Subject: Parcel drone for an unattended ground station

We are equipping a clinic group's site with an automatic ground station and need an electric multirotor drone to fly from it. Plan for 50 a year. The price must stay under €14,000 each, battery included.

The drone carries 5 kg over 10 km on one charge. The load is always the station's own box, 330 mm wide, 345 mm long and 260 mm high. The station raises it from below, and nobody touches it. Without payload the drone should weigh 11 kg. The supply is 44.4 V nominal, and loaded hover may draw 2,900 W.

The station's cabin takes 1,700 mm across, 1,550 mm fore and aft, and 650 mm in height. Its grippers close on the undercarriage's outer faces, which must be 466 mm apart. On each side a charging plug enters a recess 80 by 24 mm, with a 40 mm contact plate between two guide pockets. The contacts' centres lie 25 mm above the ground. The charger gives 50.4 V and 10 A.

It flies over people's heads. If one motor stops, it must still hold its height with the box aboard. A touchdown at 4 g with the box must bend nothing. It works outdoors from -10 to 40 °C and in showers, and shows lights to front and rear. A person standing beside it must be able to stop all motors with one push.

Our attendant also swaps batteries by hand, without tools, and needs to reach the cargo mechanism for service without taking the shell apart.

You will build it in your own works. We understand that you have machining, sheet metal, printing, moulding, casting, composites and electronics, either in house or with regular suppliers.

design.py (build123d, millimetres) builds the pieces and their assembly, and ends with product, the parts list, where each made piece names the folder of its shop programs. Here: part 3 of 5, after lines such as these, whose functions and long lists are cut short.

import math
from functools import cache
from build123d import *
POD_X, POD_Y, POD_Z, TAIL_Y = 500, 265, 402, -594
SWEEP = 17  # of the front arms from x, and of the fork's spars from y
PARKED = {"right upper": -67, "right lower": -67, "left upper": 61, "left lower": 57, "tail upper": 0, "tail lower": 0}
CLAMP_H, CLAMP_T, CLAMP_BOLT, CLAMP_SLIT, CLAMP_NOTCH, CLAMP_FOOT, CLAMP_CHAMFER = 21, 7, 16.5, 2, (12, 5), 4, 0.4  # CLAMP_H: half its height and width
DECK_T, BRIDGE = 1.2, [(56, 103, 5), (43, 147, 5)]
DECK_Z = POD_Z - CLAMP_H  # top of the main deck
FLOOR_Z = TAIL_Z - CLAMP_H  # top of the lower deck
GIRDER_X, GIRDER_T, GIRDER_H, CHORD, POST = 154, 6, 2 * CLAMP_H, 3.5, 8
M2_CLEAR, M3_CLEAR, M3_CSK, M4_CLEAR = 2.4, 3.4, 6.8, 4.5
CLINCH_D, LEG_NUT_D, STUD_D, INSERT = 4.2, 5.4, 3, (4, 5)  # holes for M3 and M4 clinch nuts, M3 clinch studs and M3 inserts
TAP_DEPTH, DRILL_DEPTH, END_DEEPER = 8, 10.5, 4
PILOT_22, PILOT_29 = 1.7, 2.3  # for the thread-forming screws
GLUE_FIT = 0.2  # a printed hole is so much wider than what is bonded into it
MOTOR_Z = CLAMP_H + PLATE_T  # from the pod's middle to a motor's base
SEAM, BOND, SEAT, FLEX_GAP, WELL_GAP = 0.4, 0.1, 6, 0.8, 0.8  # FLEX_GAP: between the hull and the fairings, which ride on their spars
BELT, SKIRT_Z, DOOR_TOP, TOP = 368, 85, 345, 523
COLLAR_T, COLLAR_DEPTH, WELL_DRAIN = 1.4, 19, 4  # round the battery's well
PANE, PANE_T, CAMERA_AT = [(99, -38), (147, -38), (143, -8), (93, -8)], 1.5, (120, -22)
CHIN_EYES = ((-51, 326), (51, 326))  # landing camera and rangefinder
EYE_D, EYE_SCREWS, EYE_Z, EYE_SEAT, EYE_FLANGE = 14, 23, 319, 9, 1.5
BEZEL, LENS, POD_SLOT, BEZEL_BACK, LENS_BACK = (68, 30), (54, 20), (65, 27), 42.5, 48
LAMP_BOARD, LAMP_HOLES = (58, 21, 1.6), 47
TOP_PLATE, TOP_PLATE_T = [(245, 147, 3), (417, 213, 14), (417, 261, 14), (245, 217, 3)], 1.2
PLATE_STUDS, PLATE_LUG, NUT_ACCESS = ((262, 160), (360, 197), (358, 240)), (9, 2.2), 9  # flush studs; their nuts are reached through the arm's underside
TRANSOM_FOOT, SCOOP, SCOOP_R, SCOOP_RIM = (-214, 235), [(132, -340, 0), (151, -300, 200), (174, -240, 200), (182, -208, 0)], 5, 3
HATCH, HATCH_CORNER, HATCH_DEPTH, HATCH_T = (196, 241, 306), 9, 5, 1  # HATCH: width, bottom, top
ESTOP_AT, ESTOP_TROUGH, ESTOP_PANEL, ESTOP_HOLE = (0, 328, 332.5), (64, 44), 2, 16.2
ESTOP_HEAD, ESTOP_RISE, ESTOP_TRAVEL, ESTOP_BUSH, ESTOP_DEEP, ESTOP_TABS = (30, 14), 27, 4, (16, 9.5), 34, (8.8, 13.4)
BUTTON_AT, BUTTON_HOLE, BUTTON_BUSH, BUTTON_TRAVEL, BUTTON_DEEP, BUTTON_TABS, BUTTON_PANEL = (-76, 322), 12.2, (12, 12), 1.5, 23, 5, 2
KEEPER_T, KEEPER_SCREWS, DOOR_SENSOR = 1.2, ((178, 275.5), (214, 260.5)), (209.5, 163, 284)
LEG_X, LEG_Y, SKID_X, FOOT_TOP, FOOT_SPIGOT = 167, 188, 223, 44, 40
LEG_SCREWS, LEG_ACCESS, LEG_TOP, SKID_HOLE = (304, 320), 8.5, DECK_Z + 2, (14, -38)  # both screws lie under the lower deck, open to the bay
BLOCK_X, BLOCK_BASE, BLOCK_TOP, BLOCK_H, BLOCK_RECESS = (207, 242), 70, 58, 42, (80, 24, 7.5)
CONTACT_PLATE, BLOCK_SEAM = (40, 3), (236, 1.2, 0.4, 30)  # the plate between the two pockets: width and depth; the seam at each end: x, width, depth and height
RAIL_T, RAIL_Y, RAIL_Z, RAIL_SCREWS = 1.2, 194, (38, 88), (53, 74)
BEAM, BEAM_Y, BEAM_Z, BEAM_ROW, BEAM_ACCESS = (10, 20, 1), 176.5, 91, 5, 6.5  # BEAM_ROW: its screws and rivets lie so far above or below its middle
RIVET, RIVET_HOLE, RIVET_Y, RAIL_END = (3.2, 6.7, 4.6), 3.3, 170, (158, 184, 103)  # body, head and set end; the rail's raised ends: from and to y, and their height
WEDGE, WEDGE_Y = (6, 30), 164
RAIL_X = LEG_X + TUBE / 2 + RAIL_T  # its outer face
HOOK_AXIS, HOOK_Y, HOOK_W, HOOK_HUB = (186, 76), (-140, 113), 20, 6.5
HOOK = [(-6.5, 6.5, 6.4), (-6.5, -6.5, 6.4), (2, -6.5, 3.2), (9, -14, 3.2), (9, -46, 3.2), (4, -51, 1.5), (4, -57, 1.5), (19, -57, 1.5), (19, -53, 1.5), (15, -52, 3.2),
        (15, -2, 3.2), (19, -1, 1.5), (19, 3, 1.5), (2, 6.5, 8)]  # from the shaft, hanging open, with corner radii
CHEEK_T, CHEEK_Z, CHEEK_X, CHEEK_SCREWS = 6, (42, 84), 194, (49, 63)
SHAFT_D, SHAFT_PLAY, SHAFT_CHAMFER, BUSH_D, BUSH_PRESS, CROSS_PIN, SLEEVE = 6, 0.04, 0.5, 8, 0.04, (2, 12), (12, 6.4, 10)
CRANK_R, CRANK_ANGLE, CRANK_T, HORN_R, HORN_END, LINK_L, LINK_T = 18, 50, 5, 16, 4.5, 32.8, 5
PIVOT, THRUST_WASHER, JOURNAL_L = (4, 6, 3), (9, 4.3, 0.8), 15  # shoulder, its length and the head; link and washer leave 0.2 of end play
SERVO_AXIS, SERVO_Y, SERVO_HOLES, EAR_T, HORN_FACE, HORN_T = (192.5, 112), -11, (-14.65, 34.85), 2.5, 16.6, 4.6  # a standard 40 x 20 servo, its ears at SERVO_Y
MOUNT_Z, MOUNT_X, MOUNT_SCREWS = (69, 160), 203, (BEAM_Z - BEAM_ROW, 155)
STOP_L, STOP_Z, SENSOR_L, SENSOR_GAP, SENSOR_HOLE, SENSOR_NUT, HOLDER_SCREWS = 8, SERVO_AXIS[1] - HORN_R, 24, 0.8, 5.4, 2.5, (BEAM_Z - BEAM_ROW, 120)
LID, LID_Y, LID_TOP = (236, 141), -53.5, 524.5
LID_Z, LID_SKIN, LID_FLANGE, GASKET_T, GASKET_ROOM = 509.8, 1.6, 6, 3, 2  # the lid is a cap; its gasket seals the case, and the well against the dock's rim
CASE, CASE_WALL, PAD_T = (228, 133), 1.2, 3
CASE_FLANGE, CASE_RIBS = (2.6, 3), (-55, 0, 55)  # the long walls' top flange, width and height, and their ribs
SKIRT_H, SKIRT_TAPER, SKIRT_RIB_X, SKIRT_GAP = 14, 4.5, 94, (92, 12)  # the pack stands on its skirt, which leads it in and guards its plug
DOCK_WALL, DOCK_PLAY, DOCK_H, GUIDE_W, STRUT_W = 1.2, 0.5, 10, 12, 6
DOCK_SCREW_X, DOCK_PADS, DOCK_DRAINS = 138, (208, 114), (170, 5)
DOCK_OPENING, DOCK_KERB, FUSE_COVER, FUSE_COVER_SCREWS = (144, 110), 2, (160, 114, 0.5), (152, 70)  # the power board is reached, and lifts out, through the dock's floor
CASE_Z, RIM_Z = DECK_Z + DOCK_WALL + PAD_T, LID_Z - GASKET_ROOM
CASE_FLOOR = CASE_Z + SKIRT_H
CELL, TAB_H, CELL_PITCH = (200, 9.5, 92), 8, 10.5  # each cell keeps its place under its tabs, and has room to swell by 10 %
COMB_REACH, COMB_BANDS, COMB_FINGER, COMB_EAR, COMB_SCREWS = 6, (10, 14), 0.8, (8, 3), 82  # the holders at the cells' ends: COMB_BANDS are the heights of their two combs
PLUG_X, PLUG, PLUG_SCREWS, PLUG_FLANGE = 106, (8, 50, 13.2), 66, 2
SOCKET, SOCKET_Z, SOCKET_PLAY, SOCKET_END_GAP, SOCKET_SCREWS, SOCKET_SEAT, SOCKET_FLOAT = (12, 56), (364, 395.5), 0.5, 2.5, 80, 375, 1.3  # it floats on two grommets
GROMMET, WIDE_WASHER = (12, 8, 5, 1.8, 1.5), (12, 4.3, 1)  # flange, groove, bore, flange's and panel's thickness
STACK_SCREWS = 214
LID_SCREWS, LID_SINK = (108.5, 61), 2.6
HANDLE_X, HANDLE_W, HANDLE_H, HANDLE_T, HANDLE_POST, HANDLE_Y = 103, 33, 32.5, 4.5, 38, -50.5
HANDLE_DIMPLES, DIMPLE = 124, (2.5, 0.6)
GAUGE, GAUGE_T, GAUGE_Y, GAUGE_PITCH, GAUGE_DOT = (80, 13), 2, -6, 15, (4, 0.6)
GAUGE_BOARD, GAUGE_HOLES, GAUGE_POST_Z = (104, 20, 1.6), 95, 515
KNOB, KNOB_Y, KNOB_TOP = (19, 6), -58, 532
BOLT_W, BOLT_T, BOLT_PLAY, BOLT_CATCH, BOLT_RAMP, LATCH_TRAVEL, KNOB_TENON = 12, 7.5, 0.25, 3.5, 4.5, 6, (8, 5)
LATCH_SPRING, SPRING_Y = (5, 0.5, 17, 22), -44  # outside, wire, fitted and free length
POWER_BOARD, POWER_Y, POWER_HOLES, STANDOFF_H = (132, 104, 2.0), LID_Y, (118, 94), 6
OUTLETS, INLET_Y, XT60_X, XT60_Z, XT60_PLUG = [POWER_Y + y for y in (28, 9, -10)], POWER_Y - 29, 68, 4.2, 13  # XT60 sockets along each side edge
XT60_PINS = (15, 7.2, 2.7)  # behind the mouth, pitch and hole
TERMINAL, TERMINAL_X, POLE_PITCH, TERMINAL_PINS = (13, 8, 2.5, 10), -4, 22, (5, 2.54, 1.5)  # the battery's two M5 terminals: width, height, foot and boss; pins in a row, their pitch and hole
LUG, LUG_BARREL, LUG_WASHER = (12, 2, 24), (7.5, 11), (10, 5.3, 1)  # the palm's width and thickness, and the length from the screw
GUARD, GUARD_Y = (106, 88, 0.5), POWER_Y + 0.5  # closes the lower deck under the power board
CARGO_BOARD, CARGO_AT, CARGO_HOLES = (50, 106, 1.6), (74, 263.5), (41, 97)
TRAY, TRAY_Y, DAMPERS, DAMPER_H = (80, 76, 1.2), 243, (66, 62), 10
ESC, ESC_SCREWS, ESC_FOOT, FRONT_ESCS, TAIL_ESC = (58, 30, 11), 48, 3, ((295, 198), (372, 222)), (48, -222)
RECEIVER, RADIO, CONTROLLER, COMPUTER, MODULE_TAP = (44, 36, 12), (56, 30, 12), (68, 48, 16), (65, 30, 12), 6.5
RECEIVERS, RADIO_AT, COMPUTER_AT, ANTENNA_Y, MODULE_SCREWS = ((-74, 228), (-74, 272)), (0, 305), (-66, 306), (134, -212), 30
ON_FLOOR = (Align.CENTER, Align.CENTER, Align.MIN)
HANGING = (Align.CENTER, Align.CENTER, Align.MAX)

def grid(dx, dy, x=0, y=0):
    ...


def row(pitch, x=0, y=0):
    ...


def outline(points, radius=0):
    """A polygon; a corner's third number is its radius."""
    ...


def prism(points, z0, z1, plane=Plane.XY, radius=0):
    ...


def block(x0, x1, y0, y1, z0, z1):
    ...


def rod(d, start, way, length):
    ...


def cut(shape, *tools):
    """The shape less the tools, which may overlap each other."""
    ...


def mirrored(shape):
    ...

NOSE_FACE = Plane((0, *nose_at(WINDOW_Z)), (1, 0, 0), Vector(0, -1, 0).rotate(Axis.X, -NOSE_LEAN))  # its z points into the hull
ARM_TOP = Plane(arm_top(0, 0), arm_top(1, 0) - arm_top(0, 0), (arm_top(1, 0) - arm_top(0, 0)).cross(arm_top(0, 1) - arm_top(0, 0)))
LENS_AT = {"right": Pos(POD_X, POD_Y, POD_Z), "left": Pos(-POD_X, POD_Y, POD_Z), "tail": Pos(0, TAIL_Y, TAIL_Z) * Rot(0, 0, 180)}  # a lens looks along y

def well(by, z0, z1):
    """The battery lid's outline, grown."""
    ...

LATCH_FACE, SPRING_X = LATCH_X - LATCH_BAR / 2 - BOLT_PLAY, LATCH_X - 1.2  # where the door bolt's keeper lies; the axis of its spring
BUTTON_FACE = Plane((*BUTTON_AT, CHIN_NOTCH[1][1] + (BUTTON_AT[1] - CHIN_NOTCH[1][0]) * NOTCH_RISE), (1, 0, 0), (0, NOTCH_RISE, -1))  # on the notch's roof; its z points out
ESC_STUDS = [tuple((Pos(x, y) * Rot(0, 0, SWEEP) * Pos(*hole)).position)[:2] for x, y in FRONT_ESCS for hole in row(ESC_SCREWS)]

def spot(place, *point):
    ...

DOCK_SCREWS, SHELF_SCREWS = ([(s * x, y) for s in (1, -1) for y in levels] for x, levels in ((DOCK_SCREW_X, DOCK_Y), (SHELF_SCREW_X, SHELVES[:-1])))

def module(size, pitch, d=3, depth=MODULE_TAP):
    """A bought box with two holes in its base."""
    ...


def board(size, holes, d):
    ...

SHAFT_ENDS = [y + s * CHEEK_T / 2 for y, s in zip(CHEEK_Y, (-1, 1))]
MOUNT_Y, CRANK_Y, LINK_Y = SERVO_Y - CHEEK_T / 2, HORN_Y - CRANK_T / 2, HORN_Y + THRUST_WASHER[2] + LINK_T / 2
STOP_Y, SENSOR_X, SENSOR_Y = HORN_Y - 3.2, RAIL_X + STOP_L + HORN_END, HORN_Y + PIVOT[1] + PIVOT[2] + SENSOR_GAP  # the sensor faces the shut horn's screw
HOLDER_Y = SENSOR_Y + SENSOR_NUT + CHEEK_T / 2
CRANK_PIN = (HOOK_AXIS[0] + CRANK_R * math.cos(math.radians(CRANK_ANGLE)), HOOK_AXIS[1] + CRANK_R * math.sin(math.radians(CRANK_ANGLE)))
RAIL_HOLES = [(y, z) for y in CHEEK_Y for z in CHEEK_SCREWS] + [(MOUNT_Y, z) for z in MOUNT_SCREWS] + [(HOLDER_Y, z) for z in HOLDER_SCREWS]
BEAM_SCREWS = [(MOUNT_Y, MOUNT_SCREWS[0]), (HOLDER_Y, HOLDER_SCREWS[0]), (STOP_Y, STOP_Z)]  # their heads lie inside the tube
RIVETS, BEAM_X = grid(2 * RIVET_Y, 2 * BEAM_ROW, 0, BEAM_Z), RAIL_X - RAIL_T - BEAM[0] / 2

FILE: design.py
@cache
def make_rail():
    (low, high), (inner, outer, top), shelf = RAIL_Z, RAIL_END, HOLDER_SCREWS[1] + 5
    edge = [(-RAIL_Y, low, 2)]
    for y in HOOK_Y:  # the hooks swing in through these notches
        edge += [(y - HOOK_W / 2 - 1, low, 1), (y - HOOK_W / 2 - 1, HOOK_AXIS[1] + 2, 3), (y + HOOK_W / 2 + 1, HOOK_AXIS[1] + 2, 3), (y + HOOK_W / 2 + 1, low, 1)]
    edge += [(RAIL_Y, low, 2), (RAIL_Y, SKIRT_Z - 3, 2), (outer, SKIRT_Z - 3, 3), (outer, top, 2), (inner, top, 5), (inner - 12, high, 5),
             (HOLDER_Y + 24, high, 5), (HOLDER_Y + 6, shelf, 4), (MOUNT_Y + 12, shelf, 5), (MOUNT_Y + 6, MOUNT_Z[1] + 2, 3), (MOUNT_Y - 6, MOUNT_Z[1] + 2, 3), (MOUNT_Y - 20, high, 5),
             (12 - inner, high, 5), (-inner, top, 5), (-RAIL_Y, top, 2)]
    with BuildPart() as rail:  # its x is the drone's y
        with BuildSketch():
            add(outline(edge))
            with Locations(*RAIL_HOLES, (STOP_Y, STOP_Z), *[(s * LEG_Y, z) for s in (1, -1) for z in RAIL_SCREWS]):
                Circle(M3_CLEAR / 2, mode=Mode.SUBTRACT)
            with Locations(*RIVETS):
                Circle(RIVET_HOLE / 2, mode=Mode.SUBTRACT)
        extrude(amount=RAIL_T)
    return rail.part


# A torque tube's holes: diameter, y, z from its middle, and the wall that they are in, outboard or inboard
BEAM_DRILLINGS = ([(d, y, z - BEAM_Z, wall) for y, z in BEAM_SCREWS for d, wall in ((M3_CLEAR, 1), (BEAM_ACCESS, -1))] + [(RIVET_HOLE, y, z - BEAM_Z, 1) for y, z in RIVETS])


@cache
def make_right_torque_tube():
    wide, high, wall = BEAM
    with BuildPart() as tube:
        with BuildSketch(Plane.XZ):
            Rectangle(wide, high)
            Rectangle(wide - 2 * wall, high - 2 * wall, mode=Mode.SUBTRACT)
        extrude(amount=BEAM_Y, both=True)
        add([rod(d, (0, y, z), (side, 0, 0), wide) for d, y, z, side in BEAM_DRILLINGS], mode=Mode.SUBTRACT)
    return tube.part


def make_left_torque_tube():
    return mirrored(make_right_torque_tube())

@cache
def make_parcel_guide():
    wide, high = WEDGE
    with BuildPart() as wedge:  # its origin lies in the corner between rail and tube
        add(prism([(0, 0), (-BEAM[0], 0), (-BEAM[0], -1), (-0.8, -high), (0, -high)], -wide / 2, wide / 2, Plane.XZ))
    return wedge.part


def pinned(profile, thick):
    """A lever on the hook shaft, with its cross pin's hole."""
    with BuildPart(mode=Mode.PRIVATE) as lever:
        extrude(profile, thick / 2, dir=(0, 0, 1), both=True)
        Cylinder(SHAFT_D / 2, thick, mode=Mode.SUBTRACT)
        add(rod(CROSS_PIN[0], (0, -10, 0), (0, 1, 0), 20), mode=Mode.SUBTRACT)
    return lever.part


@cache
def make_hook():
    with BuildPart() as hook:
        add(pinned(outline(HOOK), HOOK_W))
    return hook.part


def lever_outline(r0, r1, length):
    """Two eyes along x, joined by their tangents."""
    sin = (r0 - r1) / length
    a, b = Vector(sin, math.sqrt(1 - sin * sin)), Vector(sin, -math.sqrt(1 - sin * sin))
    end = Vector(length, 0)
    return Face(Wire([Edge.make_three_point_arc(a * r0, (-r0, 0), b * r0), Edge.make_line(b * r0, end + b * r1),
                      Edge.make_three_point_arc(end + b * r1, (length + r1, 0), end + a * r1), Edge.make_line(end + a * r1, a * r0)]))


def crank_outline():
    return lever_outline(HOOK_HUB, HORN_END, CRANK_R).rotate(Axis.Z, CRANK_ANGLE)


@cache
def make_crank():
    with BuildPart() as crank:
        add(pinned(crank_outline(), CRANK_T))
        with Locations((CRANK_PIN[0] - HOOK_AXIS[0], CRANK_PIN[1] - HOOK_AXIS[1])):
            Cylinder(1.5, CRANK_T, mode=Mode.SUBTRACT)
    return crank.part


@cache
def make_link():
    with BuildPart() as link:
        with BuildSketch(Plane.XY.offset(-LINK_T / 2)), Locations((LINK_L / 2, 0)):
            SlotCenterToCenter(LINK_L, 2 * HORN_END)
            with GridLocations(LINK_L, 0, 2, 1):
                Circle(PIVOT[0] / 2, mode=Mode.SUBTRACT)
        extrude(amount=LINK_T)
    return link.part


def rail_plate(edge, screws, centre=HOOK_AXIS, bore=BUSH_D):
    """A plate that stands on the rail's outer face, bored at its origin and tapped from its back edge."""
    with BuildPart() as plate:
        add(prism([(x - centre[0], z - centre[1], r) for x, z, r in edge], -CHEEK_T / 2, CHEEK_T / 2))
        Cylinder(bore / 2, CHEEK_T, mode=Mode.SUBTRACT)
        add([rod(3, (RAIL_X - centre[0], z - centre[1], 0), (1, 0, 0), DRILL_DEPTH) for z in screws], mode=Mode.SUBTRACT)
    return plate.part


@cache
def make_cheek():
    return rail_plate([(RAIL_X, CHEEK_Z[0], 0.5), (CHEEK_X - 2, CHEEK_Z[0], 3), (CHEEK_X, CHEEK_Z[1], 6), (RAIL_X, CHEEK_Z[1], 0.5)], CHEEK_SCREWS)


@cache
def make_sensor_holder():
    (x, z), low, high = SERVO_AXIS, HOLDER_SCREWS[0] - 4.5, HOLDER_SCREWS[1] + 4
    with BuildPart() as holder:  # its bush carries the horn's journal, so that the link does not load the servo's shaft as a cantilever
        add(rail_plate([(RAIL_X, low, 0.5), (SENSOR_X + 1, low, 3), (SENSOR_X + 6, STOP_Z - 4, 5), (x + 7, z + 3, 6), (x - 1, high, 2), (RAIL_X, high, 0.5)], HOLDER_SCREWS, SERVO_AXIS))
        with Locations((SENSOR_X - x, STOP_Z - z)):
            Cylinder(SENSOR_HOLE / 2, CHEEK_T, mode=Mode.SUBTRACT)
    return holder.part


SERVO_SCREWS = [(SERVO_AXIS[0] + dx, SERVO_AXIS[1] + dz) for dz in SERVO_HOLES for dx in (-5, 5)]


@cache
def make_servo_mount():
    x, z = SERVO_AXIS
    edge = [(RAIL_X, MOUNT_Z[0], 0.5), (CHEEK_X - 2, MOUNT_Z[0], 5), (MOUNT_X, z - 22, 5), (MOUNT_X, z - 10.5, 1), (x - 10.3, z - 10.5, 0.5), (x - 10.3, z + 30.7, 0.5),
            (MOUNT_X, z + 30.7, 1), (MOUNT_X, z + 40, 3), (CHEEK_X - 2, MOUNT_Z[1], 3), (RAIL_X, MOUNT_Z[1], 0.5)]
    with BuildPart() as mount:
        add(rail_plate(edge, MOUNT_SCREWS))
        with Locations(*[(u - HOOK_AXIS[0], v - HOOK_AXIS[1]) for u, v in SERVO_SCREWS]):
            Cylinder(1.5, CHEEK_T, mode=Mode.SUBTRACT)
    return mount.part


@cache
def make_hook_shaft():
    with BuildPart() as shaft:  # its z is the drone's y
        with Locations((0, 0, SHAFT_ENDS[0])):
            Cylinder((SHAFT_D - SHAFT_PLAY) / 2, SHAFT_ENDS[1] - SHAFT_ENDS[0], align=ON_FLOOR)
        chamfer(shaft.edges().filter_by(GeomType.CIRCLE), SHAFT_CHAMFER)
        add([rod(CROSS_PIN[0], (0, -5, y), (0, 1, 0), 10) for y in (*HOOK_Y, CRANK_Y)], mode=Mode.SUBTRACT)
    return shaft.part


@cache
def make_bush():
    with BuildPart() as bush:
        Cylinder(6, 1, align=ON_FLOOR)
        Cylinder((BUSH_D + BUSH_PRESS) / 2, 5, align=HANGING)
        chamfer(bush.edges().sort_by(Axis.Z)[0], 0.3)
        Cylinder(SHAFT_D / 2, 12, mode=Mode.SUBTRACT)
    return bush.part


@cache
def make_servo():
    with BuildPart() as case:  # its ears lie on z = 0
        add(prism([(-30.3, -10), (10.1, -10), (10.1, 10), (-30.3, 10)], -26.7, 10, radius=1))
        add(prism([(-37.35, -10), (17.15, -10), (17.15, 10), (-37.35, 10)], 0, EAR_T, radius=1.6))
        with Locations(*[(-dz, dx) for dz in SERVO_HOLES for dx in (-5, 5)]):
            Cylinder(2.2, EAR_T, align=ON_FLOOR, mode=Mode.SUBTRACT)
        with Locations((0, 0, 10)):
            Cylinder(6.5, 1.6, align=ON_FLOOR)
            Cylinder(3, 8, mode=Mode.SUBTRACT)
    return case.part


@cache
def make_servo_horn():
    with BuildPart() as horn:  # the splined output with its aluminium arm
        extrude(Pos(0, 0, HORN_FACE) * lever_outline(HORN_END + 1, HORN_END, HORN_R), HORN_T, dir=(0, 0, -1))
        add(rod(5.9, (0, 0, 6.1), (0, 0, 1), 6))
        add([rod(3, (x, 0, 10), (0, 0, 1), 10) for x in (0, HORN_R)], mode=Mode.SUBTRACT)
    return horn.part


@cache
def make_hook_sensor():
    with BuildPart() as sensor:  # M5 x 0.5 barrel, its face at z = 0; the doors have the same
        Cylinder(2.5, SENSOR_L, align=HANGING)
    return sensor.part


# ================================================================ Battery
CELL_Y = [LID_Y + (k - 5.5) * CELL_PITCH for k in range(12)]
CELL_Z, BOLT_Z = CASE_FLOOR + CASE_WALL, LID_Z + CASE_WALL + BOLT_PLAY
MANAGER_Z = CELL_Z + CELL[2] + TAB_H
COMB_X, COMB_Z = CELL[0] / 2 + BOND, CELL_Z + CELL[2] + BOND  # where a holder's back and lip meet the cells
COMB_HOLES, FUSE_COVER_HOLES, KERB_Z = grid(STACK_SCREWS, COMB_SCREWS, 0, LID_Y), grid(*FUSE_COVER_SCREWS, 0, LID_Y), DECK_Z + DOCK_WALL + DOCK_KERB
LID_HOLES = grid(2 * LID_SCREWS[0], 2 * LID_SCREWS[1], 0, LID_Y)
PLUG_HOLES, SOCKET_HOLES = ([(PLUG_X, LID_Y + s * pitch / 2) for s in (1, -1)] for pitch in (PLUG_SCREWS, SOCKET_SCREWS))


def rounded(size, z, radius, by=0, x=0):
    """A rounded rectangle on the battery's cross axis, grown by so much all round."""
    w, d = size[0] / 2 + by, size[1] / 2 + by
    return Plane.XY.offset(z) * outline([(x - w, LID_Y - d), (x + w, LID_Y - d), (x + w, LID_Y + d), (x - w, LID_Y + d)], radius + by)


def slab(size, z0, z1, radius, by=0, x=0):
    return Solid.extrude(rounded(size, z0, radius, by, x), (0, 0, z1 - z0))


def make_battery_dock():
    """A drained tray, four corner guides and a rim; struts hang it on the girders."""
    grown, floor, under_rim = DOCK_PLAY + DOCK_WALL, DECK_Z + DOCK_WALL, RIM_Z - DOCK_WALL
    x, y, heel, top = CASE[0] / 2 + grown, CASE[1] / 2 + grown, GIRDER_X + GIRDER_T / 2, TOP - COLLAR_DEPTH - 6
    with BuildPart() as dock:
        add(slab(CASE, DECK_Z, RIM_Z, 4, grown))
        for wide, deep in ((x - GUIDE_W, y + 1), (x + 1, y - GUIDE_W)):
            add(block(-wide, wide, LID_Y - deep, LID_Y + deep, DECK_Z + DOCK_H, under_rim), mode=Mode.SUBTRACT)
        add(well(WELL_GAP - BOND, TOP - COLLAR_DEPTH, RIM_Z) - well(WELL_GAP - BOND - DOCK_WALL, DECK_Z, under_rim))
        web = [(x - 6, DECK_Z), (heel, DECK_Z), (heel, DECK_Z + 3), (x, top), (x - 6, top)]
        flange = [(heel - DOCK_WALL, DECK_Z), (heel, DECK_Z), (heel, DECK_Z + 3), (x, top), (x - DOCK_WALL, top), (heel - DOCK_WALL, DECK_Z + 3)]
        strut = prism(web, y - DOCK_WALL, y, Plane.XZ) + prism(flange, y - STRUT_W, y, Plane.XZ) + block(x - 6, DOCK_SCREW_X + 5, -y, 15 - y, DECK_Z, DECK_Z + 2)
        strut -= rod(9, (x + 11, -y, DECK_Z + 7), (0, 1, 0), 2)  # for the antenna's cable
        for side in (strut, strut.mirror(Plane.XZ)):
            add([Pos(0, LID_Y) * corner for corner in (side, side.mirror(Plane.YZ))])
        add(slab(CASE, floor, TOP, 4, DOCK_PLAY), mode=Mode.SUBTRACT)
        add([rod(M3_CLEAR, (u, v, DECK_Z), (0, 0, 1), 3) for u, v in DOCK_SCREWS], mode=Mode.SUBTRACT)
        add([rod(DOCK_DRAINS[1], (u, v, DECK_Z), (0, 0, 1), 2) for u, v in grid(DOCK_DRAINS[0], CASE[1] - 22, 0, LID_Y)], mode=Mode.SUBTRACT)  # they drip clear of the power board
        add(slab(DOCK_OPENING, DECK_Z, KERB_Z, 6, DOCK_WALL))
        add(slab(DOCK_OPENING, DECK_Z, TOP, 6), mode=Mode.SUBTRACT)
        for u, v in FUSE_COVER_HOLES:
            add(rod(6, (u, v, KERB_Z), (0, 0, -1), 8))
            add(rod(PILOT_22, (u, v, KERB_Z), (0, 0, -1), 7), mode=Mode.SUBTRACT)
        add(slab(SOCKET, DECK_Z, DECK_Z + 7, 1, SOCKET_FLOAT + DOCK_WALL, PLUG_X))  # keeps water from the socket
        add(slab(SOCKET, DECK_Z, TOP, 1, SOCKET_FLOAT, PLUG_X), mode=Mode.SUBTRACT)
        for u, v in SOCKET_HOLES:
            add(block(u - 3, u + 6, v - 3, v + 3, DECK_Z, SOCKET_Z[1] + 1))  # a pack that is turned round lands on these posts
            add(rod(INSERT[0] + 5, (u, v, SOCKET_SEAT), (0, 0, 1), DECK_Z - SOCKET_SEAT))
            add([rod(d, (u, v, SOCKET_SEAT), (0, 0, 1), deep) for d, deep in (INSERT, (M3_CLEAR, 8))], mode=Mode.SUBTRACT)
    return dock.part


def make_fuse_cover():
    with BuildPart() as cover:  # lies on the kerb in the dock's floor, and keeps drips and dropped things off the power board
        with BuildSketch():
            RectangleRounded(*FUSE_COVER[:2], 6)
            with Locations(*grid(*FUSE_COVER_SCREWS)):
                Circle(1.5, mode=Mode.SUBTRACT)
        extrude(amount=FUSE_COVER[2])
    return cover.part


def make_battery_case():
    sole, inner = [side - 2 * SKIRT_TAPER for side in CASE], CASE[0] / 2 - 1
    with BuildPart() as case:
        loft([rounded(sole, CASE_Z, 4), rounded(CASE, CASE_FLOOR, 4)])
        hollow = Solid.make_loft([rounded(size, z, 4, -CASE_WALL).outer_wire() for size, z in ((sole, CASE_Z), (CASE, CASE_FLOOR))])
        ribs = [block(x - 0.6, x + 0.6, -200, 100, CASE_Z, CASE_FLOOR) for x in (SKIRT_RIB_X, -SKIRT_RIB_X)]  # under the cells' ends
        feet = [block(x - 10, x + 10, y - 6, y + 6, CASE_Z, CASE_Z + 1.5) for x, y in grid(*DOCK_PADS, 0, LID_Y)]
        add(cut(hollow, *ribs, *feet), mode=Mode.SUBTRACT)
        add(block(PLUG_X, 120, LID_Y - SKIRT_GAP[0] / 2, LID_Y + SKIRT_GAP[0] / 2, CASE_Z, CASE_Z + SKIRT_GAP[1]), mode=Mode.SUBTRACT)
        add(slab(CASE, CASE_FLOOR, RIM_Z, 4))
        add(slab(CASE, CELL_Z, RIM_Z, 4, -CASE_WALL), mode=Mode.SUBTRACT)
        for x, y in LID_HOLES:
            add(prism([(x - 4.6, y - 4.6), (x + 4.6, y - 4.6), (x + 4.6, y + 4.6), (x - 4.6, y + 4.6)], RIM_Z - 11, RIM_Z, radius=3.1))
            add(rod(PILOT_29, (x, y, RIM_Z), (0, 0, -1), 11), mode=Mode.SUBTRACT)
        for x, y in COMB_HOLES:  # each holder bears on two ribs, and is screwed to their heads
            s = math.copysign(1, x)
            add(block(*sorted((s * (COMB_X + CASE_WALL + BOLT_PLAY), s * inner)), y - CASE_WALL / 2, y + CASE_WALL / 2, CELL_Z, COMB_Z))
            add(block(*sorted((x - 3.5 * s, s * inner)), y - 3.5, y + 3.5, COMB_Z - 9, COMB_Z))
            add(rod(PILOT_29, (x, y, COMB_Z), (0, 0, -1), 9), mode=Mode.SUBTRACT)
        for s in (1, -1):
            wall = sorted(LID_Y + s * (CASE[1] / 2 - by) for by in (CASE_WALL / 2, CASE_FLANGE[0]))
            add(block(-LID_SCREWS[0] + 3, LID_SCREWS[0] - 3, *wall, RIM_Z - CASE_FLANGE[1], RIM_Z))
            add([block(x - CASE_WALL / 2, x + CASE_WALL / 2, *wall, CELL_Z, RIM_Z - 1) for x in CASE_RIBS])
            add(block(*sorted((s * (STACK_SCREWS / 2 - 3.5), s * inner)), LID_Y - 3.5, LID_Y + 3.5, MANAGER_Z - 11, MANAGER_Z))  # the stack is screwed down here
            add(rod(PILOT_29, (s * STACK_SCREWS / 2, LID_Y, MANAGER_Z), (0, 0, -1), 11), mode=Mode.SUBTRACT)
        for x, y in PLUG_HOLES:
            add(rod(7, (x, y, CELL_Z), (0, 0, 1), 8))
            add(rod(PILOT_29, (x, y, CASE_FLOOR), (0, 0, 1), 8.2), mode=Mode.SUBTRACT)
        add(slab(PLUG, CASE_FLOOR, CELL_Z, 0.5, 0.2, PLUG_X), mode=Mode.SUBTRACT)
    return case.part


def make_battery_lid():
    top, under, half, knob = LID_TOP, LID_TOP - LID_SKIN, BOLT_W / 2 + BOLT_PLAY, KNOB[0] / 2 + 0.3
    slot_ends, bolt_top = (KNOB_Y - KNOB[1] / 2, KNOB_Y + KNOB[1] / 2 + LATCH_TRAVEL), BOLT_Z + BOLT_T
    with BuildPart() as lid:
        add(slab(LID, LID_Z, top, 4))
        chamfer(lid.edges().group_by(Axis.Z)[-1], 0.6)
        chamfer(lid.edges().group_by(Axis.Z)[0], 1)
        solid = [block(-half - CASE_WALL, half + CASE_WALL, -130, SPRING_Y + LATCH_SPRING[2] + 1.5, 0, 600),  # the bolt's tunnel is closed to the pack, and drains aft
                 block(-knob - CASE_WALL, knob + CASE_WALL, slot_ends[0] - CASE_WALL, slot_ends[1] + CASE_WALL, bolt_top - 1.5, 600),
                 *[block(-120, 120, y - 0.6, y + 0.6, under - 6, 600) for y in (HANDLE_Y - HANDLE_W / 2, HANDLE_Y + HANDLE_W / 2)],
                 *[rod(9, (x, y, top), (0, 0, -1), LID_SINK + 2.5) for x, y in LID_HOLES], block(-42, 42, GAUGE_Y - 8.5, GAUGE_Y + 8.5, top - GAUGE_T - 1.3, 600)]
        for z, by in ((LID_Z + CASE_WALL, CASE_WALL), (LID_Z, LID_FLANGE)):
            add(cut(slab(LID, z, under, 2.8 + by, -by), *solid), mode=Mode.SUBTRACT)
        with BuildSketch(Plane.XZ.offset(-HANDLE_Y)) as arch:
            for by, mode in ((0, Mode.ADD), (HANDLE_T, Mode.SUBTRACT)):
                with BuildLine():
                    x = HANDLE_X - by * 1.2
                    Polyline((x, top + 7 - by * 0.55), (x, top + by / 3), (-x, top + by / 3), (-x, top + 7 - by * 0.55))
                    ThreePointArc((-x, top + 7 - by * 0.55), (0, top + HANDLE_H - by), (x, top + 7 - by * 0.55))
                make_face(mode=mode)
            with Locations((0, top)):
                Rectangle(2 * HANDLE_POST, 4, mode=Mode.SUBTRACT)
                with GridLocations(2 * HANDLE_POST, 0, 2, 1):
                    Rectangle(3.5, HANDLE_H - 6, align=(Align.CENTER, Align.MIN))
            fillet([v for w in arch.faces()[0].inner_wires() for v in w.vertices()], 1.2)
            fillet(arch.vertices().filter_by(lambda v: abs(v.X) > HANDLE_X - 1 and v.Y > top + 1), HANDLE_T)
        extrude(amount=HANDLE_W / 2, both=True)
        add([rod(DIMPLE[0], (x, y, top + HANDLE_T / 3 - DIMPLE[1]), (0, 0, 1), 1) for x, y in row(HANDLE_DIMPLES, 0, HANDLE_Y)], mode=Mode.SUBTRACT)
        add(block(-half, half, -130, SPRING_Y + LATCH_TRAVEL + 1, BOLT_Z - BOLT_PLAY, bolt_top + BOLT_PLAY), mode=Mode.SUBTRACT)
        add(block(-half, half, -130, LID_Y - LID[1] / 2 + 1, LID_Z, BOLT_Z), mode=Mode.SUBTRACT)
        add(rod(LATCH_SPRING[0] + 0.8, (0, SPRING_Y, BOLT_Z + BOLT_T / 2), (0, 1, 0), LATCH_SPRING[2]), mode=Mode.SUBTRACT)
        add(block(-knob, knob, *slot_ends, bolt_top - BOLT_PLAY, top), mode=Mode.SUBTRACT)
        for x, y in row(GAUGE_HOLES, 0, GAUGE_Y):
            add(rod(6, (x, y, GAUGE_POST_Z), (0, 0, 1), under - GAUGE_POST_Z))
            add(rod(PILOT_22, (x, y, GAUGE_POST_Z), (0, 0, 1), 7), mode=Mode.SUBTRACT)
        for grow, z in ((0.3, top - GAUGE_T - BOND), (-4, GAUGE_POST_Z)):
            with BuildSketch(Plane.XY.offset(z)), Locations((0, GAUGE_Y)):
                SlotOverall(GAUGE[0] + grow, GAUGE[1] + grow)
            extrude(amount=top - z, mode=Mode.SUBTRACT)
        add([rod(6.6, (x, y, RIM_Z), (0, 0, 1), under - RIM_Z) for x, y in LID_HOLES])  # they set the gasket's squeeze
        with Locations(*[(x, y, top) for x, y in LID_HOLES]):
            CounterBoreHole(1.6, 3, LID_SINK, top - RIM_Z)
    return lid.part


def make_lid_gasket():
    with BuildPart() as gasket:  # drawn free; it is squeezed by a third
        add(slab(LID, 0, GASKET_T, 4, -1))
        add(slab(LID, 0, GASKET_T, 8, -LID_FLANGE), mode=Mode.SUBTRACT)
    return gasket.part


def knob_tenon(grow):
    (wide, deep), half = KNOB_TENON, KNOB[1] / 2 + grow
    return block(-wide / 2 - grow, wide / 2 + grow, KNOB_Y - half, KNOB_Y + half, BOLT_Z + BOLT_T - deep - grow, BOLT_Z + BOLT_T)


def make_battery_bolt():
    nose, top = LID_Y - LID[1] / 2 - WELL_GAP - BOLT_CATCH, BOLT_Z + BOLT_T
    with BuildPart() as bolt:  # its steep ramp lets the pack drop in
        add(prism([(nose, top - 0.8), (nose + BOLT_RAMP, BOLT_Z), (SPRING_Y, BOLT_Z), (SPRING_Y, top), (nose, top)], -BOLT_W / 2, BOLT_W / 2, Plane.YZ))
        add(knob_tenon(GLUE_FIT / 2), mode=Mode.SUBTRACT)
    return bolt.part


def make_bolt_knob():
    rear, front, low = KNOB_Y - KNOB[1] / 2, KNOB_Y + KNOB[1] / 2, BOLT_Z + BOLT_T
    with BuildPart() as knob:
        add(prism([(rear, low, 0), (front, low, 0), (front, KNOB_TOP, 1), (rear, KNOB_TOP, 1)], -KNOB[0] / 2, KNOB[0] / 2, Plane.YZ))
        add(knob_tenon(0))
    return knob.part


@cache
def make_bolt_spring():
    outer, wire, fitted, _ = LATCH_SPRING
    with BuildPart() as spring:
        Cylinder(outer / 2, fitted, align=ON_FLOOR)
        Cylinder(outer / 2 - wire, fitted, align=ON_FLOOR, mode=Mode.SUBTRACT)
    return spring.part


def make_gauge_lens():
    with BuildPart() as lens:  # closed; a dimple marks each lamp
        with BuildSketch():
            SlotOverall(*GAUGE)
        extrude(amount=GAUGE_T)
        with Locations((0, 0, GAUGE_T)), GridLocations(GAUGE_PITCH, 0, 5, 1):
            Hole(GAUGE_DOT[0] / 2, GAUGE_DOT[1])
    return lens.part


def make_gauge_board():
    return board(GAUGE_BOARD, row(GAUGE_HOLES), M2_CLEAR)


@cache
def make_cell():
    with BuildPart() as cell:
        Box(*CELL, align=ON_FLOOR)
        fillet(cell.edges().filter_by(Axis.Z), 2)
        with Locations((0, 0, CELL[2])), GridLocations(90, 0, 2, 1):
            Box(30, 1, TAB_H, align=ON_FLOOR)
    return cell.part


@cache
def make_cell_holder():
    """Two combs on a frame, bonded to the right ends of the cells; it is turned round for their left ends. Its origin lies on the pack's axis."""
    back, tips, half, (wide, thick) = COMB_X + CASE_WALL, COMB_X - COMB_REACH, 6 * CELL_PITCH + COMB_FINGER / 2, COMB_EAR
    bands, outer = ((CELL_Z + BOND, CELL_Z + COMB_BANDS[0]), (COMB_Z - COMB_BANDS[1], COMB_Z)), COMB_SCREWS / 2
    with BuildPart() as holder:
        add(block(COMB_X, back, -half, half, bands[0][0], COMB_Z))
        for a, b in ((3 - outer, outer - 3), (outer + 3, half - 3), (3 - half, -outer - 3)):
            add(prism([(a, bands[0][1]), (b, bands[0][1]), (b, bands[1][0]), (a, bands[1][0])], COMB_X, back, Plane.YZ, 3), mode=Mode.SUBTRACT)
        for z0, z1 in bands:
            with BuildSketch(Plane.XY.offset(z0)), Locations(((tips + COMB_X) / 2, 0)), GridLocations(0, CELL_PITCH, 1, 13):
                Rectangle(COMB_REACH, COMB_FINGER)
            extrude(amount=z1 - z0)
        add(block(tips, back, -half, half, COMB_Z, COMB_Z + thick))  # this lip holds the cells down
        for y in (outer, -outer):
            add(block(back, STACK_SCREWS / 2 + wide / 2, y - wide / 2, y + wide / 2, COMB_Z, COMB_Z + thick))
            add(rod(3.2, (STACK_SCREWS / 2, y, COMB_Z), (0, 0, 1), thick), mode=Mode.SUBTRACT)
    return holder.part


def make_pack_manager():
    with BuildPart() as unit:
        add(block(-65, 65, CELL_Y[0] - 3, CELL_Y[-1] + 3, 0, 2))
        add(block(-40, 40, -90, -25, 2, 8))
        add(block(-STACK_SCREWS / 2 - 4, STACK_SCREWS / 2 + 4, LID_Y - 23, LID_Y + 23, 0, 2))
        with Locations(*row(STACK_SCREWS, 0, LID_Y)):
            Hole(1.6)
    return unit.part


def make_battery_plug():
    with BuildPart() as plug:  # its sealing flange lies under z = 0
        add(slab(PLUG, -PLUG[2], 6, 0.5, x=PLUG_X))
        chamfer(plug.edges().group_by(Axis.Z)[0], 0.4)
        add(slab((PLUG[0] + 3, PLUG_SCREWS + 8), -PLUG_FLANGE, 0, 3, x=PLUG_X))
        with Locations(*PLUG_HOLES):
            Cylinder(1.6, 2 * PLUG_FLANGE, mode=Mode.SUBTRACT)
    return plug.part


BOARD_Z = FLOOR_Z - DECK_T + STANDOFF_H
BOARD_TOP = BOARD_Z + POWER_BOARD[2]


def make_battery_socket():
    _, groove, _, lip, thick = GROMMET
    with BuildPart() as socket:
        add(slab(SOCKET, *SOCKET_Z, 1, x=PLUG_X))
        add(slab(PLUG, CASE_FLOOR - PLUG[2] - SOCKET_END_GAP, TOP, 1, SOCKET_PLAY, PLUG_X), mode=Mode.SUBTRACT)
        chamfer(socket.faces().sort_by(Axis.Z)[-1].inner_wires()[0].edges(), 1)
        add(slab((14, SOCKET_SCREWS + 14), SOCKET_SEAT - lip - thick, SOCKET_SEAT - lip, 6, x=PLUG_X))
        add([rod(groove, (x, y, SOCKET_SEAT), (0, 0, -1), 6) for x, y in SOCKET_HOLES], mode=Mode.SUBTRACT)
    return socket.part


# ================================================================ Electronics
POLES = [(TERMINAL_X, s * POLE_PITCH / 2) for s in (-1, 1)]  # plus and minus, on the power board
TERMINAL_GRID = [tuple(place.position)[:2] for place in GridLocations(TERMINAL_PINS[1], TERMINAL_PINS[1], TERMINAL_PINS[0], TERMINAL_PINS[0])]


def make_power_board():
    back, pitch, d = XT60_PINS
    with BuildPart() as pcb:
        add(board(POWER_BOARD, grid(*POWER_HOLES), 3.2))
        with Locations(*[place for y in (*OUTLETS, INLET_Y) for place in grid(2 * (XT60_X - back), pitch, 0, y - POWER_Y)]):
            Hole(d / 2)
        with Locations(*POLES), Locations(*TERMINAL_GRID):
            Hole(TERMINAL_PINS[2] / 2)
    return pcb.part


@cache
def make_board_terminal():
    wide, high, foot, boss = TERMINAL
    with BuildPart() as terminal:
        Box(wide, wide, foot, align=ON_FLOOR)
        Cylinder(boss / 2, high, align=ON_FLOOR)
        Cylinder(2.5, high, align=ON_FLOOR, mode=Mode.SUBTRACT)
        add(block(-wide / 2, wide / 2, -wide / 2, wide / 2, 0, 0.4))
        with Locations(*TERMINAL_GRID):
            Cylinder(TERMINAL_PINS[2] / 2 + 0.02, 3.5, align=HANGING)  # square pins, of which only the corners bite into the holes' plating
    return terminal.part


@cache
def make_cable_lug():
    (wide, thick, length), (d, barrel) = LUG, LUG_BARREL
    with BuildPart() as lug:  # crimped on both leads of a pole, which leave along x
        with BuildSketch():
            Circle(wide / 2)
            Rectangle(wide / 2, wide, align=(Align.MIN, Align.CENTER))
            Circle(LUG_WASHER[1] / 2, mode=Mode.SUBTRACT)
        extrude(amount=thick)
        for x, size, r in ((wide / 2, (wide, thick), 0.4), (length - barrel, (d, d), 3)):
            with BuildSketch(Plane.YZ.offset(x)):
                RectangleRounded(*size, r, align=(Align.CENTER, Align.MIN))
        loft()
        add(rod(d, (length - barrel, 0, d / 2), (1, 0, 0), barrel))
    return lug.part


def make_board_guard():
    with BuildPart() as guard:
        with BuildSketch():
            RectangleRounded(*GUARD[:2], 8)
        extrude(amount=GUARD[2])
    return guard.part


def make_cargo_board():
    return board(CARGO_BOARD, grid(*CARGO_HOLES), 3.2)


def keyed(wide, high, x0, x1, z=XT60_Z):
    """The XT60 section, bevelled on one side."""
    w, h = wide / 2, high / 2
    return prism([(-w, z - h), (w - 2, z - h), (w, z - h + 2), (w, z + h - 2), (w - 2, z + h), (-w, z + h)], x0, x1, Plane.YZ)


@cache
def make_xt60_socket():
    with BuildPart() as socket:  # lies on the board, its mouth at x = 0
        add(keyed(15.6, 8.4, -17, 0))
        add(keyed(13.6, 6.4, -7, 0), mode=Mode.SUBTRACT)
    return socket.part


@cache
def make_xt60_plug():
    with BuildPart() as plug:
        add(keyed(15.6, 8.4, 0, XT60_PLUG))
        add(keyed(13.64, 6.44, -6.8, 0))  # a tight push fit
    return plug.part


def make_avionics_tray():
    with BuildPart() as tray:
        with BuildSketch():
            RectangleRounded(*TRAY[:2], 6)
            RectangleRounded(44, 26, 6, mode=Mode.SUBTRACT)
            with Locations(*grid(*DAMPERS)):
                Circle(M3_CLEAR / 2, mode=Mode.SUBTRACT)
        extrude(amount=TRAY[2])
    return tray.part


@cache
def make_damper():
    with BuildPart() as damper:
        Cylinder(4.5, DAMPER_H, align=ON_FLOOR)
        for z, way in ((0, 1), (DAMPER_H, -1)):
            add(rod(3, (0, 0, z), (0, 0, way), 4.5), mode=Mode.SUBTRACT)
    return damper.part


def make_flight_controller():
    with BuildPart() as case:
        with BuildSketch():
            RectangleRounded(*CONTROLLER[:2], 4)
        extrude(amount=CONTROLLER[2])
        with BuildSketch():
            RectangleRounded(38, 38, 3)  # the heated inertial unit
        extrude(amount=CONTROLLER[2] + 10)
    return case.part


@cache
def make_receiver():
    return module(RECEIVER, MODULE_SCREWS)


def make_radio():
    return module(RADIO, MODULE_SCREWS)


def make_vision_computer():
    return module(COMPUTER, MODULE_SCREWS)


@cache
def make_antenna():
    with BuildPart() as patch:
        Cylinder(23, 15, align=ON_FLOOR)
        fillet(patch.edges().sort_by(Axis.Z)[-1], 6)
        with GridLocations(MODULE_SCREWS, 0, 2, 1):
            Cylinder(1.5, MODULE_TAP, align=ON_FLOOR, mode=Mode.SUBTRACT)
    return patch.part


def eye(body):
    """A sensor that looks along -z from its flange."""
    with BuildPart() as sensor:
        add(prism([(-15, -9), (15, -9), (15, 9), (-15, 9)], 0, EYE_FLANGE, radius=2))
        Box(*body, align=ON_FLOOR)
        Cylinder(EYE_D / 2, 6.5, align=HANGING)
        with GridLocations(EYE_SCREWS, 0, 2, 1):
            Cylinder(M2_CLEAR / 2, 4, mode=Mode.SUBTRACT)
    return sensor.part


@cache
def make_camera():
    return eye((16, 16, 12))


def make_rangefinder():
    return eye((16, 18, 20))


# ================================================================ Standard parts
def turned(*profile):
    with BuildPart() as part:
        with BuildSketch(Plane.XZ):
            Polygon(*profile, align=None)
        revolve(axis=Axis.Z)
    return part.part


def screw(d, length, head, key, under=0):
    """head: its outline from the rim inward; key: the hexagon socket across flats."""
    r, top = d / 2, head[-1][1]
    with BuildPart() as part:
        add(turned((0, -length), (r - 0.3, -length), (r, 0.3 - length), (r, -under), *head, (0, top)))
        with BuildSketch(Plane.XY.offset(top)):
            RegularPolygon(key / 2, 6, major_radius=False)
        extrude(amount=-1.1, mode=Mode.SUBTRACT)
    return part.part


@cache
def make_button_screw(length):
    return screw(3, length, [(2.85, 0), (2.85, 0.25), (2.5, 0.8), (1.9, 1.35), (1.3, 1.65)], 2)


def make_leg_screw():
    return screw(4, 10, [(3.8, 0), (3.8, 0.33), (3.4, 0.95), (2.5, 1.8), (1.6, 2.2)], 2.5)


def make_terminal_screw():
    return screw(5, 10, [(4.75, 0), (4.75, 0.4), (4.3, 1.1), (3.2, 2.1), (1.9, 2.75)], 3)


def make_cap_screw(length):
    return screw(3, length, [(2.75, 0), (2.75, 2.7), (2.5, 3)], 2.5)


@cache
def make_countersunk_screw(length):
    return screw(3, length, [(3.36, 0)], 2, 1.86)


@cache
def make_m2_screw():
    return screw(2, 4, [(1.9, 0), (1.9, 1.8), (1.75, 2)], 1.5)


@cache
def make_shoulder_screw():
    d, length, head = PIVOT
    return screw(3, 7, [(d / 2 - 0.025, 0), (d / 2 - 0.025, length), (3.5, length), (3.5, length + head)], 2)


@cache
def make_tapping_screw(d, length):
    return turned((0, -length), (0.1 * d, -length), (d / 2, 0.8 * d - length), (d / 2, 0), (0.95 * d, 0), (0.95 * d, 0.48 * d), (0.62 * d, 0.83 * d), (0, 0.83 * d))


def make_clinch_nut():
    return turned((1.5, -0.9), (CLINCH_D / 2, -0.9), (CLINCH_D / 2, 0), (3.15, 0), (3.15, 1.5), (1.5, 1.5))


def make_leg_nut():
    return turned((2, -0.9), (LEG_NUT_D / 2, -0.9), (LEG_NUT_D / 2, 0), (3.95, 0), (3.95, 2), (2, 2))


def make_clinch_stud():
    return turned((0, 0), (STUD_D / 2, 0), (STUD_D / 2, 9.6), (1.1, 10), (0, 10))


@cache
def make_lock_nut():
    with BuildPart() as nut:
        add(make_hexagon(5.5, 2.4, 3))
        add(turned((1.5, 2.4), (2.6, 2.4), (2.2, 4), (1.5, 4)))
    return nut.part


@cache
def make_insert():
    d, length = INSERT
    return turned((1.5, -length), (d / 2, -length), (d / 2, 0), (1.5, 0))


@cache
def make_grommet():
    flange, groove, bore, lip, thick = GROMMET
    return turned((bore / 2, 0), *[(d / 2, z) for d, *levels in ((flange, 0, lip), (groove, lip, lip + thick), (flange, lip + thick, 2 * lip + thick)) for z in levels],
                  (bore / 2, 2 * lip + thick))


def make_clinch_standoff():
    return turned((1.5, 0), (CLINCH_D / 2, 0), (CLINCH_D / 2, STANDOFF_H), (1.5, STANDOFF_H))


@cache
def make_rubber_pad():
    return turned((0, -PAD_T), (4.2, -PAD_T), (5, 0), (0, 0))


@cache
def make_pin(d, length):
    """Hinge pins and disc magnets."""
    return turned((0, 0), (d / 2 - 0.2, 0), (d / 2, 0.2), (d / 2, length - 0.2), (d / 2 - 0.2, length), (0, length))


@cache
def make_spring_pin(d, length):
    with BuildPart() as pin:  # ISO 8752, as driven in; its slot faces the load
        Cylinder(d / 2, length)
        chamfer(pin.edges().filter_by(GeomType.CIRCLE), 0.2)
        Cylinder(0.3 * d, length, mode=Mode.SUBTRACT)
        with Locations((d / 2, 0)):
            Box(d, 0.24, length, mode=Mode.SUBTRACT)
    return pin.part


@cache
def make_sleeve(outer, bore, length):
    """Spacers and washers."""
    return turned((bore / 2, 0), (outer / 2, 0), (outer / 2, length), (bore / 2, length))

@cache
def make_hexagon(flats, length, thread):
    with BuildPart() as nut:
        with BuildSketch():
            RegularPolygon(flats / 2, 6, major_radius=False)
            Circle(thread / 2, mode=Mode.SUBTRACT)
        extrude(amount=length)
    return nut.part


@cache
def make_rivet():
    (d, head, bulb), grip = RIVET, RAIL_T + BEAM[2]
    return turned((0, -grip - 4.5), (d / 2, -grip - 4.5), (bulb / 2, -grip - 1.3), (bulb / 2, -grip), (d / 2, -grip), (d / 2, 0), (head / 2, 0), (head / 2, 0.45), (1, 1.3), (1, 0.4), (0, 0.4))


# Panel switches seat on z = 0, and are pushed toward -z
def make_stop_body():
    d, length = ESTOP_BUSH
    return turned((0, -length), (d / 2, -length), (d / 2, 0), (10, 0), (10, 4), (9, 5), (6.7, 5), (6.7, 0), (0, 0))


def make_stop_head():
    d, high = ESTOP_HEAD
    with BuildPart() as head:
        with Locations((0, 0, ESTOP_RISE)):
            Cylinder(d / 2, high, align=HANGING)
        fillet(head.edges().sort_by(Axis.Z)[-1], high / 2)
        add(rod(13.1, (0, 0, ESTOP_TRAVEL), (0, 0, 1), ESTOP_RISE - high))
    return head.part


def make_stop_nut():
    with BuildPart() as nut:
        with BuildSketch(Plane.XY.offset(-ESTOP_PANEL)):
            Circle(10)
            with PolarLocations(10, 12):
                Circle(1, mode=Mode.SUBTRACT)
            Circle(ESTOP_BUSH[0] / 2, mode=Mode.SUBTRACT)
        extrude(amount=-4)
    return nut.part


def make_stop_contacts():
    with BuildPart() as contacts:  # two blocks on a coupling that clips to the body's end
        with BuildSketch(Plane.XY.offset(-ESTOP_BUSH[1])):
            RectangleRounded(20, 20, 2)
        extrude(amount=-6)
        with Locations((0, 0, 6 - ESTOP_DEEP)):
            with GridLocations(ESTOP_TABS[0], 0, 2, 1):
                Box(8.5, 17.8, ESTOP_DEEP - ESTOP_BUSH[1] - 12, align=ON_FLOOR)
            with GridLocations(*ESTOP_TABS, 2, 2):
                Box(2.8, 0.5, 6, align=HANGING)
    return contacts.part


def make_button_body():
    (d, length), back = BUTTON_BUSH, 5 - BUTTON_DEEP
    with BuildPart() as body:
        add(turned((0, back), (5, back), (5, -length), (d / 2, -length), (d / 2, 0), (7, 0), (7, 0.7), (6.2, 1.5), (4.6, 1.5), (4.6, -1 - BUTTON_TRAVEL), (0, -1 - BUTTON_TRAVEL)))
        with Locations((0, 0, back)), GridLocations(BUTTON_TABS, 0, 2, 1):
            Box(0.5, 2.2, 5, align=HANGING)
    return body.part


def make_button_cap():
    return turned((0, -1), (4.5, -1), (4.5, 1.6), (4.3, 1.8), (0, 1.8))


def make_button_nut():
    with BuildPart() as nut:
        with BuildSketch(Plane.XY.offset(-BUTTON_PANEL)):
            RegularPolygon(7, 6, major_radius=False)
            Circle(BUTTON_BUSH[0] / 2, mode=Mode.SUBTRACT)
        extrude(amount=-3)
    return nut.part


# ================================================================ Places
FLIP = Rot(180, 0, 0)
UP, DOWN, RIGHT, LEFT, FORE, AFT = (0, 0, 1), (0, 0, -1), (1, 0, 0), (-1, 0, 0), (0, 1, 0), (0, -1, 0)


def facing(origin, z, x=None):
    return Plane(origin=origin, x_dir=x, z_dir=z).location


def pairs(*places, flat=False):
    """Places on the right side, then their mirror images, for a piece that is symmetric about its XZ plane (flat: its XY plane)."""
    planes = [[Vector(-v.X, v.Y, v.Z) for v in (p.origin, p.z_dir, p.x_dir)] for p in map(Plane, places)]
    return [*places, *(facing(origin, -z if flat else z, x) for origin, z, x in planes)]


def spread(places, points, z=0, turn=Location()):
    """The same points in each of the places' frames."""
    return [place * Pos(x, y, z) * turn for place in places for x, y in points]


def level(points, z, turn=Location()):
    return spread([Location()], points, z, turn)


def upright(x, y, z):
    """For plates and levers that lie across the drone."""
    return facing((x, y, z), AFT, RIGHT)


# The six drives in the order of PARKED: each motor's base, its bell, and its propeller
PODS = [place for place in LENS_AT.values() for _ in "ab"]
MOTORS = [pod * Rot(0, 0, turn) * way * Pos(0, 0, MOTOR_Z) for pod, turn, way in zip(PODS, (SWEEP, SWEEP, -SWEEP, -SWEEP, 135, 45), [Location(), FLIP] * 3)]
BELLS = [Pos(pod.position) * Rot(0, 0, turn) * way * Pos(0, 0, MOTOR_Z) for pod, turn, way in zip(PODS, PARKED.values(), [Location(), FLIP] * 3)]
TOP_PLATE_AT = ARM_TOP.location * Pos(0, 0, -TOP_PLATE_T / 2)
CONTROLLERS = pairs(*[TOP_PLATE_AT * Pos(x, y, -TOP_PLATE_T / 2) * Rot(0, 0, SWEEP) * FLIP for x, y in FRONT_ESCS]) + pairs(Pos(*TAIL_ESC, FLOOR_Z) * Rot(0, 0, -90))
LAMP_BOARDS = [pod * facing((0, BEZEL_BACK - LAMP_BOARD[2], 0), FORE, UP) for pod in LENS_AT.values()]
EYES = pairs(NOSE_FACE.location * Pos(*CAMERA_AT, EYE_SEAT)) + level(CHIN_EYES, EYE_Z)
SOCKETS = pairs(*[Pos(XT60_X, y, BOARD_TOP) for y in (*OUTLETS, INLET_Y)])
SERVO_AT = facing((SERVO_AXIS[0], SERVO_Y, SERVO_AXIS[1]), FORE, DOWN)
RECESS_X = BLOCK_X[1] - CONTACT_PLATE[1]
DECK_UNDER, FLOOR_UNDER, BRIDGE_Z, CARGO_Z, TRAY_Z = DECK_Z - DECK_T, FLOOR_Z - DECK_T, POD_Z + CLAMP_H, DECK_Z - DECK_T + STANDOFF_H, DECK_Z + DAMPER_H
PANEL_Y = SCOOP[-1][1] + HATCH_DEPTH - BOND
REAR_PANEL_AT = upright(0, PANEL_Y, 0)
GAUGE_Z, SPRING_Z, SOCKET_HEAD_Z = GAUGE_POST_Z - GAUGE_BOARD[2], BOLT_Z + BOLT_T / 2, SOCKET_SEAT - PIVOT[1]
LEG_FIXINGS = [(y, z) for y in (-LEG_Y, LEG_Y) for z in LEG_SCREWS]
STUDS = [TOP_PLATE_AT * Pos(x, y, TOP_PLATE_T / 2) * FLIP for x, y in (*ESC_STUDS, *PLATE_STUDS)]
STUD_NUTS = [stud * Pos(0, 0, TOP_PLATE_T + (ESC_FOOT if k < len(ESC_STUDS) else PLATE_LUG[1])) for k, stud in enumerate(STUDS)]
KEEPER_BACK = LATCH_FACE - KEEPER_T
ESTOP, BUTTON = Pos(ESTOP_AT) * FLIP, BUTTON_FACE.location
TERMINALS = [Pos(x, POWER_Y + y, BOARD_TOP) for x, y in POLES]


# ================================================================ Harness
POWER_LEADS, PHASE_LEADS, SIGNAL_LEAD = ("black silicone", "red silicone"), ("black silicone", "yellow silicone", "red silicone"), ("grey plastic",)
# Signal sockets, in each board's coordinates
CARGO_PLUGS = {(name, s): (s * 20, 11.5 * (k - 3.5)) for s, names in ((1, ("servo", "sensors", "tail bus", "tail lamp", "supply", "lamp", "bus", "stop")),
                                                                       (-1, ("servo", "sensors", "supply", "link", "lamp", "bus", None, "stop")))
               for k, name in enumerate(names) if name}
POWER_PLUGS = {("controller", 1): (42, 46), ("controller", -1): (-42, 46), ("cargo", 1): (42, 35), ("cargo", -1): (-42, 35), ("station", 1): (39, -45),
               ("station", -1): (-39, -45), ("battery", 1): (16, -45), ("button", -1): (-44, 14), ("computer", -1): (-44, 6)}
TWIN = (0.8, 0.8, 0.8)  # from one thin lead to the next
PARK_PLUG, LAMP_PLUG, STRIP_PLUG, GAUGE_PLUG = (0, -10.5), (-4, 0), (-14, 0), (22, 0)


def way(*rows, on=Location(), side=1):
    """Corners of a cable's way in a frame, mirrored for the left side. Three more numbers say how far the next lead lies beside it from there on."""
    corners, beside = [], (0, 0, 0)
    for corner in rows:
        beside = corner[3:] or beside
        here, there = spot(on, *corner[:3]), spot(on, *(Vector(corner[:3]) + beside))
        corners.append([Vector(side * v.X, v.Y, v.Z) for v in (here, there - here)])
    return corners


def loom(d, leads, *ways, body="frame", apart=(0, 0, 0)):
    """Leads side by side, their corners rounded to 3.4 diameters."""
    cables = []
    for k, finish in enumerate(leads):
        points = [p + (beside + apart) * (k - (len(leads) - 1) / 2) for corners in ways for p, beside in corners]
        runs = [(b - a).normalized() for a, b in zip(points, points[1:])]
        through = [(points[0], runs[0])]
        for p, u, v in zip(points[1:], runs, runs[1:]):
            reach = max(3.4 * d * math.tan(math.radians(u.get_angle(v)) / 2), d)
            through += [(p - u * reach, u), (p + v * reach, v)]
        through.append((points[-1], runs[-1]))
        cables.append({"d": d, "finish": finish, "through": [[body, [round(c, 2) for c in p], [round(c, 3) for c in t]] for p, t in through]})
    return cables


def cargo_plug(name, s):
    """Up from a socket of the cargo board; the further forward, the higher."""
    x, y = (a + b for a, b in zip(CARGO_AT, CARGO_PLUGS[name, s]))
    z = CARGO_Z + 16 + (y - 225) * 0.4
    return way((x, y, CARGO_Z + CARGO_BOARD[2]), (x, y, z))


def under_deck(name, s, z):
    """From a socket of the cargo board aft, and down through the main deck to z."""
    start = cargo_plug(name, s)
    x, y, top = start[1][0]
    return start + way((x, 184 - (y - 225) * 0.4, top), (x, 184 - (y - 225) * 0.4, z))


def power_plug(name, s, z):
    x, y = POWER_PLUGS[name, s]
    return way((x, POWER_Y + y, BOARD_TOP), (x, POWER_Y + y, z))


def xt60(y, x, toward, s):
    """Two leads out of a plug, to their turn fore (1) or aft (-1) at x."""
    z = BOARD_TOP + XT60_Z
    return way((XT60_X + XT60_PLUG, y, z, 0, 5, 0), (x, y, z, -4.5 * toward, 5, 0), side=s)
